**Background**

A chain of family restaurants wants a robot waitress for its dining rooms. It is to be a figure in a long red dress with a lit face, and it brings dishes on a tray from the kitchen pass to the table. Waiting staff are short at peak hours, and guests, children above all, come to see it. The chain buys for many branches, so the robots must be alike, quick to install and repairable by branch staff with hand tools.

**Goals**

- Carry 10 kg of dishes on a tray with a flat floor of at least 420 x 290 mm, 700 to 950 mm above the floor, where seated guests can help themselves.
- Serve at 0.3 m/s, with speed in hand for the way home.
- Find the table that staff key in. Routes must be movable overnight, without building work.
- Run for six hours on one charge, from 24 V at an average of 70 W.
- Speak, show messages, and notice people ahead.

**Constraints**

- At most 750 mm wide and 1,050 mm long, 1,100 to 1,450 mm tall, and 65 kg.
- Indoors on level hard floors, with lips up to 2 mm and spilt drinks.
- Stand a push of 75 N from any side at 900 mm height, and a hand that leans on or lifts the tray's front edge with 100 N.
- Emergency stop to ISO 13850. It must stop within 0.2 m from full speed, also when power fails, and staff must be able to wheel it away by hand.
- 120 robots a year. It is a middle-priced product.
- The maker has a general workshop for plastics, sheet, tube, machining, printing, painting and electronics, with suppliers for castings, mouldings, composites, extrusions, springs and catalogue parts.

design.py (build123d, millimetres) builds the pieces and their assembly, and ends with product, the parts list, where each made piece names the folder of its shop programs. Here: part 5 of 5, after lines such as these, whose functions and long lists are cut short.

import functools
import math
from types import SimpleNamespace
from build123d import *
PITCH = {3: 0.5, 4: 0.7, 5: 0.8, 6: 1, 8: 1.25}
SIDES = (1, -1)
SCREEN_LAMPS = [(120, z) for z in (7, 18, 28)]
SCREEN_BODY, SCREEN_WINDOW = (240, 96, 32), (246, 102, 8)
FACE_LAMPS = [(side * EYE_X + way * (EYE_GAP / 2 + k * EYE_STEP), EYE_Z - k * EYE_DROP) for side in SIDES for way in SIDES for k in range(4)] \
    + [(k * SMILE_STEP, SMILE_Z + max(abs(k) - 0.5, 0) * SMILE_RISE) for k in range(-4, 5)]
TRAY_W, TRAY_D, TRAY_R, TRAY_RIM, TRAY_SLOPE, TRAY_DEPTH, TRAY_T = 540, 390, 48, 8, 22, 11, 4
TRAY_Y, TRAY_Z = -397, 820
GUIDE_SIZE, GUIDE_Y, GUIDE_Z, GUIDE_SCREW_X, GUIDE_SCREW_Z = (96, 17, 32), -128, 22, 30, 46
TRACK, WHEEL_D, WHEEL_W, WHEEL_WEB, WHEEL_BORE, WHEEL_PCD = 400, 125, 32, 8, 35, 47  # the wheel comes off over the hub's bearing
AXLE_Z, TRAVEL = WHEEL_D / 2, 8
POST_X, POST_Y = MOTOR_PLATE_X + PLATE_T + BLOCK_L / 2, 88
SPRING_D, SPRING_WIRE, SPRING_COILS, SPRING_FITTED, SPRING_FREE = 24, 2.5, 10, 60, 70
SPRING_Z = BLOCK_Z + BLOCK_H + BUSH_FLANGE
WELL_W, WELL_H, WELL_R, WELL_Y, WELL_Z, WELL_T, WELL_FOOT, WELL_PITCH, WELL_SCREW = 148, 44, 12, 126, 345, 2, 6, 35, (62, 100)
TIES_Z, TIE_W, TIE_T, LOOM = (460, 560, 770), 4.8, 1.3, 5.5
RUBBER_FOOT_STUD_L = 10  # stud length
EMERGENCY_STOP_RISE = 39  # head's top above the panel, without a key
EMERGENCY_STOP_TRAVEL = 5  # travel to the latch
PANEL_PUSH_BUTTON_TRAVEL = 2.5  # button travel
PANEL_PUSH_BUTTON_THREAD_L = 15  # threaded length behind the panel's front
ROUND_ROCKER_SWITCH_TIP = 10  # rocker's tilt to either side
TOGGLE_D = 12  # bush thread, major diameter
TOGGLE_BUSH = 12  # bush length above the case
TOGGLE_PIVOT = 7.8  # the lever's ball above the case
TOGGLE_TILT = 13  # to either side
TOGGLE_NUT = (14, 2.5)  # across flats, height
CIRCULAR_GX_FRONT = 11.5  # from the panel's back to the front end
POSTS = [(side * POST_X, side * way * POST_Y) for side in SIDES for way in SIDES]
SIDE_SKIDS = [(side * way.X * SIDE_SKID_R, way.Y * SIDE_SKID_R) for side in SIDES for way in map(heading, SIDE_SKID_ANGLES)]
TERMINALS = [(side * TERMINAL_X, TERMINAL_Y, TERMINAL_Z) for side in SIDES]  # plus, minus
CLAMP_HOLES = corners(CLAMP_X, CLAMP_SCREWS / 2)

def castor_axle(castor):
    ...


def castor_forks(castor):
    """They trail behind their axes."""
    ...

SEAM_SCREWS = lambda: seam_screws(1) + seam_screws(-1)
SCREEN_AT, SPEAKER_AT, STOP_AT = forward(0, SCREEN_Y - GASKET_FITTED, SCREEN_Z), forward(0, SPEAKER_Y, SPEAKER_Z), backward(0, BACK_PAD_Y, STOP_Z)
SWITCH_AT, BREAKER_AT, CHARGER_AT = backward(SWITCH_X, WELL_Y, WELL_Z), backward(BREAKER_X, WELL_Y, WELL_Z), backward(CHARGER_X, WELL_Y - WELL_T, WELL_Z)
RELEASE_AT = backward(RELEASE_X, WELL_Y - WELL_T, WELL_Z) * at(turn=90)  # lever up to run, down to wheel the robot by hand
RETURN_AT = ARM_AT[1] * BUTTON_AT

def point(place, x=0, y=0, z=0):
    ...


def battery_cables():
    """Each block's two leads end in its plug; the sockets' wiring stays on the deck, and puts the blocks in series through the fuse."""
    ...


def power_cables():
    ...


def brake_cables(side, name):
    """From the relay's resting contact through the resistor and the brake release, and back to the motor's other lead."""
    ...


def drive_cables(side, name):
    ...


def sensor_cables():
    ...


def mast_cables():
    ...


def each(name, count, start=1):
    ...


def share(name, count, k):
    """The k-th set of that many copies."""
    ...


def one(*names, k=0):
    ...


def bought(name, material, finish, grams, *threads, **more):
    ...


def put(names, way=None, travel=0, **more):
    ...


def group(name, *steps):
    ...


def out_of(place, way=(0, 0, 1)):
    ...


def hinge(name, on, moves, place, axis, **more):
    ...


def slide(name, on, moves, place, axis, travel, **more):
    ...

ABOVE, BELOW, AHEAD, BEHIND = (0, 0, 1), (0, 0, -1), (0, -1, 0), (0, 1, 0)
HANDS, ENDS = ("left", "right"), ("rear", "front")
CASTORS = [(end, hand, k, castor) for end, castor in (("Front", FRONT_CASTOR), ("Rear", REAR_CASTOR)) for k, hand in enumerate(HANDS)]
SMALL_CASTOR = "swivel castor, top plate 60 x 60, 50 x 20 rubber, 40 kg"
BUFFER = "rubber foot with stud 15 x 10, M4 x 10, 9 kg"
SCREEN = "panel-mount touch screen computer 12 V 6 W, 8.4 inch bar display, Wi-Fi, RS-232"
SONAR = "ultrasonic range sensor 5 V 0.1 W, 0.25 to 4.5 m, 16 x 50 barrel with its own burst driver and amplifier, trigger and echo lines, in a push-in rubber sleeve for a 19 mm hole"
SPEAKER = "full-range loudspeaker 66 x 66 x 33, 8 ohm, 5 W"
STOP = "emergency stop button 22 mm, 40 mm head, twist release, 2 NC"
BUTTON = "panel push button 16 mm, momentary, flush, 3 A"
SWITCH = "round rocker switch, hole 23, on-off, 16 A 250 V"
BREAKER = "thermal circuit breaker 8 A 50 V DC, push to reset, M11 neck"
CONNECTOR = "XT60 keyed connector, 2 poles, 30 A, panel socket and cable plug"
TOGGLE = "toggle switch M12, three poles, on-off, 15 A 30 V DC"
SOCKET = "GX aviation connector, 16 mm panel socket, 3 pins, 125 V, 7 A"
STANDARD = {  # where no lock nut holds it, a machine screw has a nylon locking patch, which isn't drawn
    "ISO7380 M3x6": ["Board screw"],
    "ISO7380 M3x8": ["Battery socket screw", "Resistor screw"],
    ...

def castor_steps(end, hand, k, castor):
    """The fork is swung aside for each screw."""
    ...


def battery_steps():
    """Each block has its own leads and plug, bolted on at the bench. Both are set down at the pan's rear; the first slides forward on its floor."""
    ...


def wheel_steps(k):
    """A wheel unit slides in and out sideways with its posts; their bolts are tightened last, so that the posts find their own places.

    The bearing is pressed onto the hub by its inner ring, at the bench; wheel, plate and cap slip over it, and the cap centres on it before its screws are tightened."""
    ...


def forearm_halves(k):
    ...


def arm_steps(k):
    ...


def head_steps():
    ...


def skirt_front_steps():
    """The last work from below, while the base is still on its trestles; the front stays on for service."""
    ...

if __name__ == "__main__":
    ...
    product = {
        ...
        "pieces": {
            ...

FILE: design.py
            "Rear castor fork": bought(SMALL_CASTOR, "zinc steel", "zinc steel", 93),
            "Rear castor wheel": bought(SMALL_CASTOR, "rubber", "grey", 33),
            "Guide sensor": bought("magnetic tape guide sensor 12 V 0.6 W, 8 points, RS-485", "aluminium", "dark blue paint", 110,
                                   *((False, 4, PITCH[4], (side * GUIDE_SCREW_X, 0, GUIDE_SCREW_Z - GUIDE_Z), (side * GUIDE_SCREW_X, 9, GUIDE_SCREW_Z - GUIDE_Z)) for side in SIDES)),
            "Card reader": bought("RFID floor card reader 125 kHz, 12 V 1 W, RS-485", "ABS", "black plastic", 80),
            "Ultrasonic sensor": bought(SONAR, "ABS", "black plastic", 18),
            "Sensor sleeve": bought(SONAR, "rubber", "black rubber", 2),
            "Battery": bought("sealed lead-acid battery 12 V 22 Ah, M5 terminals", "ABS", "black plastic", 6500, *((False, 5, PITCH[5], (x, y, z), (x, y, z - 10)) for x, y, z in TERMINALS)),
            "Ring terminal": bought("insulated crimp ring terminal M5, 2.5 mm2", "copper", "tin", 1.3),
            "Terminal cap": bought("push-on insulating cap for an M5 hexagon head", "rubber", "red rubber", 0.8),
            "Battery fuse holder": bought("blade fuse holder 32 V 30 A with lid and two screw tabs, 15 A fuse", "pa6", "black plastic", 17),
            "Battery socket": bought(CONNECTOR, "pa6", "yellow plastic", 5.5),
            "Battery plug": bought(CONNECTOR, "pa6", "yellow plastic", 3.5),
            "Brake resistor": bought("wirewound resistor in an aluminium housing, 10 ohm, 50 W, chassis mount", "aluminium", "#c8a030 paint", 32),
            "Grommet": bought("rubber grommet for a 25 mm hole, 25 x 19, 3 mm panel", "rubber", "black rubber", 2.8, flexible=True),
            "Standoff": bought("male-female hexagon standoff M3 x 10 + 6, 5.5 across flats, brass", "brass", "brass", 2.23, (True, 3, 0.5, (0, 0, -0.75), (0, 0, -6)), (False, 3, 0.5, (0, 0, 10), (0, 0, 4))),
            **{name: bought("blind rivet nut M5, flat head, sheet 0.5-3, steel", "zinc steel", "zinc steel", 1.96, (False, 5, PITCH[5], (0, 0, -6.5), (0, 0, -12))) for name in ("Mast rivet nut", "Hand rivet nut")},
            "Side skid washer": bought("large washer ISO7093 M5, 15 x 1, zinc steel", "zinc steel", "zinc steel", 1.21),
            "Palm spacer": bought("aluminium round spacer M5 x 10, plain, outside 10", "aluminium", "plain aluminium", 1.52),
            "Cable tie": bought("nylon cable tie 250 x 4.8", "PA6", "black plastic", 1.4, flexible=True),
            "Main switch": bought(SWITCH, "pa6", "black plastic", 6),
            "Main switch rocker": bought(SWITCH, "pc", "black plastic", 2.5),
            "Circuit breaker": bought(BREAKER, "pa6", "black plastic", 18, (True, 11, 1, (0, 0, -WELL_T), (0, 0, 11 - WELL_T))),
            "Breaker nut": bought(BREAKER, "brass", "nickel", 1.5, (False, 11, 1, (0, 0, 0), (0, 0, 2.5))),
            "Brake release switch": bought(TOGGLE, "pa6", "black plastic", 38, (True, TOGGLE_D, 1, (0, 0, 0), (0, 0, TOGGLE_BUSH))),
            "Brake release lever": bought(TOGGLE, "brass", "nickel", 5),
            "Brake release nut": bought(TOGGLE, "brass", "nickel", 1.2, (False, TOGGLE_D, 1, (0, 0, 0), (0, 0, TOGGLE_NUT[1]))),
            "Charging socket": bought(SOCKET, "zinc alloy, nickel plated", "nickel", 9.6, (True, 16, 1, (0, 0, 0), (0, 0, CIRCULAR_GX_FRONT))),
            "Charging socket insert": bought(SOCKET, "phenolic", "black plastic", 1.2),
            "Charging socket pins": bought(SOCKET, "brass, silver plated", "brass", 1.36),
            "Charging socket nut": bought(SOCKET, "brass, nickel plated", "nickel", 1.4, (False, 16, 1, (0, 0, 2), (0, 0, 4))),
            "Loudspeaker frame": bought(SPEAKER, "zinc steel", "zinc steel", 88),
            "Loudspeaker magnet": bought(SPEAKER, "hard ferrite", "black ferrite", 47),
            "Loudspeaker cone": bought(SPEAKER, "paper", "black paper", 2.2, flexible=True),
            "Loudspeaker terminals": bought(SPEAKER, "tinned brass on fibre board", "tin", 0.5),
            "Touch screen case": bought(SCREEN, "ABS", "black plastic", 620, *((False, 4, PITCH[4], (x, y, -SCREEN_BODY[2]), (x, y, 9 - SCREEN_BODY[2])) for x, y in CLAMP_HOLES)),
            "Touch screen display": bought(SCREEN, "glass", "#d8e8f4 plastic", 75),
            "Touch screen indicator": bought(SCREEN, "PC", "light grey plastic", 0.1),
            "Emergency stop body": bought(STOP, "pa6", "black plastic", 14, (True, 22, 1.5, (0, 0, -13), (0, 0, -0.5))),
            "Emergency stop head": bought(STOP, "pa6", "red plastic", 14),
            "Emergency stop nut": bought(STOP, "pa6", "grey plastic", 4, (False, 22, 1.5, (0, 0, -8), (0, 0, -2))),
            "Emergency stop contacts": bought(STOP, "pa6", "grey plastic", 28),
            "Return button body": bought(BUTTON, "stainless steel 304", "stainless steel", 13.7, (True, 16, 1, (0, 0, 0), (0, 0, -PANEL_PUSH_BUTTON_THREAD_L))),
            "Return button": bought(BUTTON, "stainless steel 304", "stainless steel", 2.3),
            "Return button nut": bought(BUTTON, "nickel brass", "nickel", 2.4, (False, 16, 1, (0, 0, -2), (0, 0, -5))),
            "Buffer stud": bought(BUFFER, "zinc steel", "zinc steel", 2.39, (True, 4, PITCH[4], (0, 0, 0), (0, 0, RUBBER_FOOT_STUD_L))),
            "Tray buffer": bought(BUFFER, "rubber", "black rubber", 1.53),
            "Face lamp": bought("white LED 5 mm on a 17 mm spacer, 3.1 V 20 mA", "epoxy", "white plastic", 0.6),
            "Ear lamp": bought("blue LED 5 mm, 3.1 V 20 mA", "epoxy", "#20c0ff plastic", 0.3),
            **{name: {"bought": size} for size, names in STANDARD.items() for name in names},
        },
        "bodies": {
            "frame": ["Chassis-1"],
            **{f"{hand} wheel carrier": [*one("Gearhead", "Drive motor", "Motor encoder", "Motor plate", "Bearing plate", "Bearing outer ring", "Bearing cap", k=k), *share("Guide block", 2, k), *share("Block dowel", 6, k), *share("Cap screw", 3, k),
                                         *(copy for name in ("Gearhead screw", "Guide bush", "Inner block screw", "Outer block screw") for copy in share(name, 4, k))] for k, hand in enumerate(HANDS)},
            **{f"{hand} wheel": [*one("Output shaft", "Shaft key", "Wheel hub", "Hub set screw", "Wheel centre", "Tyre", "Bearing inner ring", k=k), *share("Wheel screw", 4, k)] for k, hand in enumerate(HANDS)},
            **{f"{end.lower()} {hand} castor {part}": one(f"{end} castor {part}", k=k) for end, hand, k, _ in CASTORS for part in ("fork", "wheel")},
            "stop head": one("Emergency stop head"),
            "return button": one("Return button"),
            "rocker": one("Main switch rocker"),
            "release lever": one("Brake release lever"),
        },
        "joins": [
            ["Mast-1", "Mast foot-1", "weld"], *([piece, "Shoulder bar-1", "weld"] for piece in [*one("Yoke plate", "Neck bracket"), *each("Arm seat", 2)]),  # MIG fillets
            *([*one(tube, "Forearm tube", k=k), "weld"] for tube in ("Upper arm tube", "Hand tube") for k in (0, 1)),  # MIG butt welds, dressed flush at the wrist
            *([nut, "Mast-1", "crimp"] for nut in each("Mast rivet nut", 2)),  # rivet nuts are drawn as sold, without the collar that setting folds
            *([f"Hand rivet nut-{k + 1}", f"Hand tube-{k // 2 + 1}", "crimp"] for k in range(4)),
            *([f"Guide bush-{k + 1}", f"Guide block-{k // 2 + 1}", "press"] for k in range(8)),  # sold 0.03 to 0.05 over their drawn size
            *([dowel, f"Guide block-{k + 1}", "press"] for k in range(4) for dowel in share("Block dowel", 3, k)),
            *([stud, "Battery pan-1", "press"] for stud in each("Pan stud", 2)),
            *([*one("Battery plug", "Battery socket", k=k), "press"] for k in (0, 1)),  # held by its split contacts
            *([*one(*pair, k=k), "press"] for pair in (("Bearing inner ring", "Wheel hub"), ("Shaft key", "Output shaft")) for k in (0, 1)),
            *([*one("Lug insert", "Skirt lug", k=k), "press"] for k in (0, 1)),  # the inserts are knurled, and melted in with a hot iron
            *([*one(*pair, k=k), "press"] for pair in (("Hatch insert", "Hatch tab"), ("Tray insert", "Tray boss")) for k in (0, 1)),
            *([insert, f"{hand.capitalize()} {piece}-1", "press"] for k, hand in enumerate(HANDS)
              for name, count, piece in (("Torso insert", 1, "torso block"), ("Seam insert", 3, "seam rib")) for insert in share(name, count, k)),
            *([*one("Terminal cap", "Terminal bolt", k=k), "press"] for k in range(4)),
            *([sleeve, "Skirt front-1", "snap"] for sleeve in each("Sensor sleeve", 4)),
            # Methacrylate adhesive on ABS and acrylic, epoxy on PA12 and metal
            *([piece, "Skirt front-1", "glue"] for piece in [*each("Skirt lug", 2), *one("Left seam rib", "Right seam rib", "Front waist band")]),
            *([jaw, "Skirt back-1", "glue"] for jaw in each("Skirt jaw", 2)),
            *([boss, "Tray-1", "glue"] for boss in each("Tray boss", 2)),
            *([piece, "Torso front-1", "glue"] for piece in [*each("Shoulder rib", 2), *one("Left torso block", "Right torso block")]), ["Back waist band-1", "Torso back-1", "glue"],
            *([half, end, "glue"] for k, hand in enumerate(one("Left hand", "Right hand")) for half in forearm_halves(k) for end in (hand, f"Cuff ring-{k + 1}")),
            *([*forearm_halves(k), "glue"] for k in (0, 1)),
            ["Return button nut-1", "Forearm button half-1", "glue"],  # so that the button unscrews from outside
            *([piece, "Face mask-1", "glue"] for piece in one("Visor", "Brow", "Chin", "Lamp frame")), ["Face diffuser-1", "Lamp frame-1", "glue"],
            *([piece, "Head back-1", "glue"] for piece in [*one("Brow", "Chin", "Neck"), *each("Ear ring", 2), *each("Hatch tab", 2)]), ["Neck-1", "Chin-1", "glue"],
            *(["Head rib-1", shell, "glue"] for shell in one("Head back", "Brow", "Chin")),
            *([piece, "Brow-1", "glue"] for piece in [*each("Ear ring", 2), *each("Ear lamp", 2)]),
            *([*one("Ear lens", "Ear ring", k=k), "glue"] for k in (0, 1)),
            *([lamp, "Face board-1", "solder"] for lamp in each("Face lamp", len(FACE_LAMPS))),
            *([tie, "Mast-1", "tie"] for tie in each("Cable tie", len(TIES_Z))),
            ["Battery pad-1", "Battery strap-1", "glue"], ["Screen gasket-1", "Torso front-1", "glue"],  # self-adhesive
            # The parts of screen and socket come joined as sold, however their makers do it
            *([part, "Touch screen case-1", "glue"] for part in ["Touch screen display-1", *each("Touch screen indicator", len(SCREEN_LAMPS))]),
            ["Charging socket insert-1", "Charging socket-1", "glue"], ["Charging socket pins-1", "Charging socket insert-1", "glue"],
            ["Main switch-1", "Switch well-1", "snap"],
        ],
        "joints": [
            *(slide(f"{hand} suspension", "frame", f"{hand} wheel carrier", (side * POST_X, 0, AXLE_Z), ABOVE, [-TRAVEL, TRAVEL]) for hand, side in zip(HANDS, SIDES)),
            *(hinge(f"{hand} drive", f"{hand} wheel carrier", f"{hand} wheel", (side * TRACK / 2, 0, AXLE_Z), (1, 0, 0)) for hand, side in zip(HANDS, SIDES)),
            *(hinge(f"{end.lower()} {hand} swivel", "frame", f"{end.lower()} {hand} castor fork", point(castor_forks(castor)[k]), ABOVE) for end, hand, k, castor in CASTORS),
            *(hinge(f"{end.lower()} {hand} castor", *(f"{end.lower()} {hand} castor {part}" for part in ("fork", "wheel")), point(castor_forks(castor)[k] * castor_axle(castor)), (1, 0, 0))
              for end, hand, k, castor in CASTORS),
            slide("emergency stop", "frame", "stop head", point(STOP_AT, z=EMERGENCY_STOP_RISE), AHEAD, [0, EMERGENCY_STOP_TRAVEL]),  # it latches, and a twist lets it out
            slide("return", "frame", "return button", point(RETURN_AT), out_of(RETURN_AT, BELOW), [0, PANEL_PUSH_BUTTON_TRAVEL]),
            hinge("main switch", "frame", "rocker", point(SWITCH_AT), out_of(SWITCH_AT, (-1, 0, 0)), range=[0, 2 * ROUND_ROCKER_SWITCH_TIP]),
            hinge("brake release", "frame", "release lever", point(RELEASE_AT, z=TOGGLE_PIVOT), out_of(RELEASE_AT, (0, -1, 0)), range=[0, 2 * TOGGLE_TILT]),
        ],
        "stops": [{"joint": f"{hand} suspension", "at": end, "between": [f"Guide bush-{4 * k + bush}", f"{stop}-{2 * k + 1}"]}
                  for k, hand in enumerate(HANDS) for end, bush, stop in ((TRAVEL, 1, "Spring retainer"), (-TRAVEL, 2, "Suspension post"))],
        "springs": [{"copy": f"Suspension spring-{k + 1}", "from": [f"{HANDS[k // 2]} wheel carrier", [x, y, SPRING_Z]], "to": ["frame", [x, y, SPRING_Z + SPRING_FITTED]]} for k, (x, y) in enumerate(POSTS)],
        "rolls": {"along": list(AHEAD), "wheels": [*([f"{hand} drive", f"Tyre-{k + 1}"] for k, hand in enumerate(HANDS)),
                                                   *([f"{end.lower()} {hand} castor", f"{end} castor wheel-{k + 1}"] for end, hand, k, _ in CASTORS)]},
        "drives": [{"joint": f"{hand} drive", "by": one("Gearhead", "Output shaft", k=k), "rated": 2.3, "peak": 4.4, "speed": 500, "brake": False} for k, hand in enumerate(HANDS)],
        "tools": [{"on": "Tray-1", "at": [0, TRAY_Y, TRAY_Z - TRAY_DEPTH], "payload_kg": 10}],
        "carries": [{"on": ["Tray-1"], "newtons": 100}],
        # Rails:
        #   24 V, 8 A: two 12 V 22 Ah blocks in series, each on its own plug, with a 15 A fuse in the link between their sockets, then the breaker and the main switch (2.5 mm2 wires)
        #   charging, 3 A: from the socket through a 60 V blocking diode and a 5 A fuse on the power board, so that the socket's pins are dead; the plug's bridge drops all three relays
        #   24 V motor rail, 6 A peak: charged through 47 ohm, then closed by relay K1
        #   12 V, 1.5 A: the power board's step-down converter, by the grey logic cable to the control board; 5 V, 0.5 A: the control board's own converter
        # Emergency stop, two channels:
        #   its first contact (yellow wires) drops K1; its second (blue wires) drops a relay at each motor, which takes that motor off its bridge and lays it across a 10 ohm 50 W resistor on the lower deck (orange wires)
        #   so the motors brake at their rated torque after a stop and whenever power fails, in about 0.15 m from full speed; there is no holding brake, and the robot is for level floors
        #   the control board reads the stop and the motor rail, and lets the relays close again only after a reset on the screen
        #   at each start it nudges the wheels, drops the relays and times the stop by the encoders, so that an open resistor is found
        # Brake release, for wheeling the robot by hand:
        #   two of the toggle's poles open the resistors' loops, and the wheels turn freely; the third lies in the first yellow wire, so that the robot can't drive with its brakes released
        #   pushed with the brakes on, each resistor takes 26 W at the robot's own full speed
        # Drivers and inputs:
        #   left and right motor, 1.6 A rated, limited to 2.9 A: one DRV8871 each on the motor driver board (red and black wires); they slow down at rated current at most
        #   both encoders (5 V), the return button, and the driver and sonar boards: inputs and outputs of the control board (grey cables, white wires)
        #   the guide sensor and the card reader (12 V): the control board's RS-485 bus, terminated and biased there; touch screen (12 V): its RS-232 port; loudspeaker: its amplifier
        #   four ultrasonic sensors (5 V): the sonar board (black cables); face and ear lamps (12 V): the face board, switched by the control board
        #   the robot runs only forward, behind its ultrasonic sensors, and gets home round a loop of tape
        # Plugs: the control board's leads to encoders, motor driver and sonar board, and the ultrasonic sensors' leads, have JST PH plugs, which don't fit its 12 V sockets (JST XH)
        #   the main switch's plug has a wider pitch than the battery's, so that the two can't change places
        # Thick grey and black cables have several cores, and the plugs that mate with the boards' sockets aren't drawn
        "cables": [*battery_cables(), *power_cables(), *(wire for side, hand in zip(SIDES, HANDS) for wire in drive_cables(side, hand) + brake_cables(side, hand)), *sensor_cables(), *mast_cables()],
        "order": [
            put(["Chassis-1"]), *(step for castor in CASTORS for step in castor_steps(*castor)), put(each("Castor bracket screw", 8), ABOVE, 110),
            *(put(each(name, len(SIDE_SKIDS)), BELOW, 40) for name in ("Side skid", "Side skid washer", "Side skid screw")),
            group("guide", put(["Sensor bracket-1"]), put(["Guide sensor-1"], AHEAD, 40), put(each("Sensor screw", 2), BEHIND, 80)),
            put(["@guide"], ABOVE, 110), put(each("Bracket screw", 2), ABOVE, 110),
            group("reader", put(["Reader shelf-1"]), put(["Card reader-1"], ABOVE, 20), put(each("Reader screw", 2), ABOVE, 40), put(each("Reader nut", 2), BELOW, 20)),
            put(["@reader"], ABOVE, 110), put(each("Shelf screw", 2), ABOVE, 110),

            group("mast", put(["Mast foot-1"]), put(["Mast-1"], ABOVE, 20), put(each("Mast rivet nut", 2), AHEAD, 60)),
            put(["@mast"], ABOVE, 120), put(each("Mast screw", 4), BELOW, 50),
            group("battery pan", put(["Battery pan-1"]), put(each("Pan stud", 2), ABOVE, 30)),
            put(["@battery pan"], ABOVE, 900), put(each("Pan nut", 2), BELOW, 40), put(each("Battery pillar", 2), ABOVE, 900), put(each("Battery pillar screw", 2), BELOW, 50),
            put(each("Lower pillar", 4), ABOVE, 900), put(each("Lower pillar screw", 4), BELOW, 50),
            group("lower deck", put(["Lower deck-1"]), put(each("Grommet", 4), ABOVE, 20),
                  put([*each("Brake resistor", 2), *each("Battery socket", 2), "Battery fuse holder-1"], ABOVE, 30),
                  put([*each("Resistor screw", 4), *each("Battery socket screw", 4), *each("Fuse holder screw", 2)], ABOVE, 40),
                  put(each("Upper pillar", 4), ABOVE, 60), put(each("Upper pillar screw", 4), BELOW, 20), put(each("Standoff", 10), ABOVE, 100),
                  put(one("Power board", "Motor driver board"), ABOVE, 100), put(each("Board screw", 10), ABOVE, 100)),
            put(["@lower deck"], ABOVE, 720), put(each("Lower deck screw", 4), ABOVE, 720),
            group("switch well", put(["Switch well-1"]), put(one("Main switch", "Main switch rocker"), BEHIND, 60), put(["Circuit breaker-1"], AHEAD, 60), put(["Breaker nut-1"], BEHIND, 40),
                  put(one("Brake release switch", "Brake release lever"), path=[[0, -13, 0], [0, 0, -3.5], [0, -60, 0]]), put(["Brake release nut-1"], BEHIND, 40),
                  put(one("Charging socket", "Charging socket insert", "Charging socket pins"), AHEAD, 60), put(["Charging socket nut-1"], BEHIND, 40)),
            group("upper deck", put(["Upper deck-1"]), put(each("Grommet", 6, 5), ABOVE, 20), put(each("Standoff", 10, 11), ABOVE, 20), put(one("Control board", "Sonar board"), ABOVE, 20), put(each("Board screw", 10, 11), ABOVE, 20),
                  put(["@switch well"], ABOVE, 30), put(each("Well screw", 2), ABOVE, 100), put(each("Well nut", 2), BELOW, 20)),
            put(["@upper deck"], ABOVE, 630), put(each("Upper deck screw", 4), ABOVE, 630),
            *wheel_steps(0), *wheel_steps(1),
            put(["Speaker box-1"], AHEAD, 260), put(each("Speaker box screw", 2), AHEAD, 280),
            put(one("Loudspeaker frame", "Loudspeaker magnet", "Loudspeaker cone", "Loudspeaker terminals"), AHEAD, 250), put(each("Loudspeaker screw", 4), AHEAD, 230),
            put(each("Cable tie", len(TIES_Z)), in_place="tied"),
            *skirt_front_steps(), *battery_steps(),
            group("shoulder bar", put(["Shoulder bar-1"]), put(["Yoke plate-1"], BEHIND, 20), put(["Arm seat-1"], (1, 0, 0), 30), put(["Arm seat-2"], (-1, 0, 0), 30), put(["Neck bracket-1"], ABOVE, 20),
                  put(each("Back post", 2), BEHIND, 20), put(each("Back post screw", 2), AHEAD, 100)),
            put(["@shoulder bar"], BEHIND, 340), put(each("Yoke bolt", 2), AHEAD, 320), put(each("Yoke nut", 2), BEHIND, 320),
            *(group(f"{hand} block", put(one(f"{hand.capitalize()} torso block")), put(one("Torso insert", k=k), BEHIND, 20)) for k, hand in enumerate(HANDS)),
            group("torso front", put(["Torso front-1"]), *(put([f"@{name}"], BEHIND, 120) for name in ("left block", "right block")), put(each("Shoulder rib", 2), BEHIND, 20), put(["Screen gasket-1"], AHEAD, 20),
                  put([*one("Touch screen case", "Touch screen display"), *each("Touch screen indicator", 3)], AHEAD, 50), put(each("Screen clamp", 2), BEHIND, 160), put(each("Screen screw", 4), BEHIND, 160)),
            put(["@torso front"], AHEAD, 300), put(each("Torso screw", 2), BEHIND, 320),
            *arm_steps(0), *arm_steps(1),
            group("tray carrier", put(["Tray carrier-1"]), put([*each("Buffer stud", 4), *each("Tray buffer", 4)], ABOVE, 20), put(each("Buffer nut", 4), BELOW, 20)),
            put(each("Palm spacer", 4), ABOVE, 240), put(["@tray carrier"], ABOVE, 240), put(each("Carrier screw", 4), ABOVE, 260),
            *(group(f"{end} boss", put(one("Tray boss", k=k)), put(one("Tray insert", k=k), BELOW, 20)) for k, end in enumerate(ENDS)),
            group("tray", put(["Tray-1"]), *(put([f"@{end} boss"], BELOW, 20) for end in ENDS)),
            put(["@tray"], ABOVE, 240), put(each("Tray screw", 2), path=[[0, 0, -80], [0, -350, 0]]),
            group("torso back", put(["Torso back-1"]), put(["Back waist band-1"], AHEAD, 140),
                  put(one("Emergency stop body", "Emergency stop head"), BEHIND, 30), put(["Emergency stop nut-1"], AHEAD, 130), put(["Emergency stop contacts-1"], AHEAD, 130)),
            put(["@torso back"], BEHIND, 330), put(each("Back washer", 2), BEHIND, 200), put(each("Back screw", 2), BEHIND, 200),
            *head_steps(),
            group("skirt back", put(["Skirt back-1"]), put(each("Skirt jaw", 2), AHEAD, 300)),
            put(["@skirt back"], BEHIND, 340), *(put([name], out_of(screw), 200) for name, screw in zip(each("Seam screw", 6), SEAM_SCREWS())),
        ],
        "show": [
            {"light": True, "seconds": 0.5},
            {"move": {"roll": 700}, "seconds": 2.4},
            {"move": {"return": PANEL_PUSH_BUTTON_TRAVEL}, "seconds": 0.4}, {"move": {"return": 0}, "seconds": 0.4},
            {"move": {"roll": 1400}, "seconds": 2.4},
        ],
        "spec": {"grams": 55000, "volts": 24, "watts": 70, "run_hours": 6},
    }
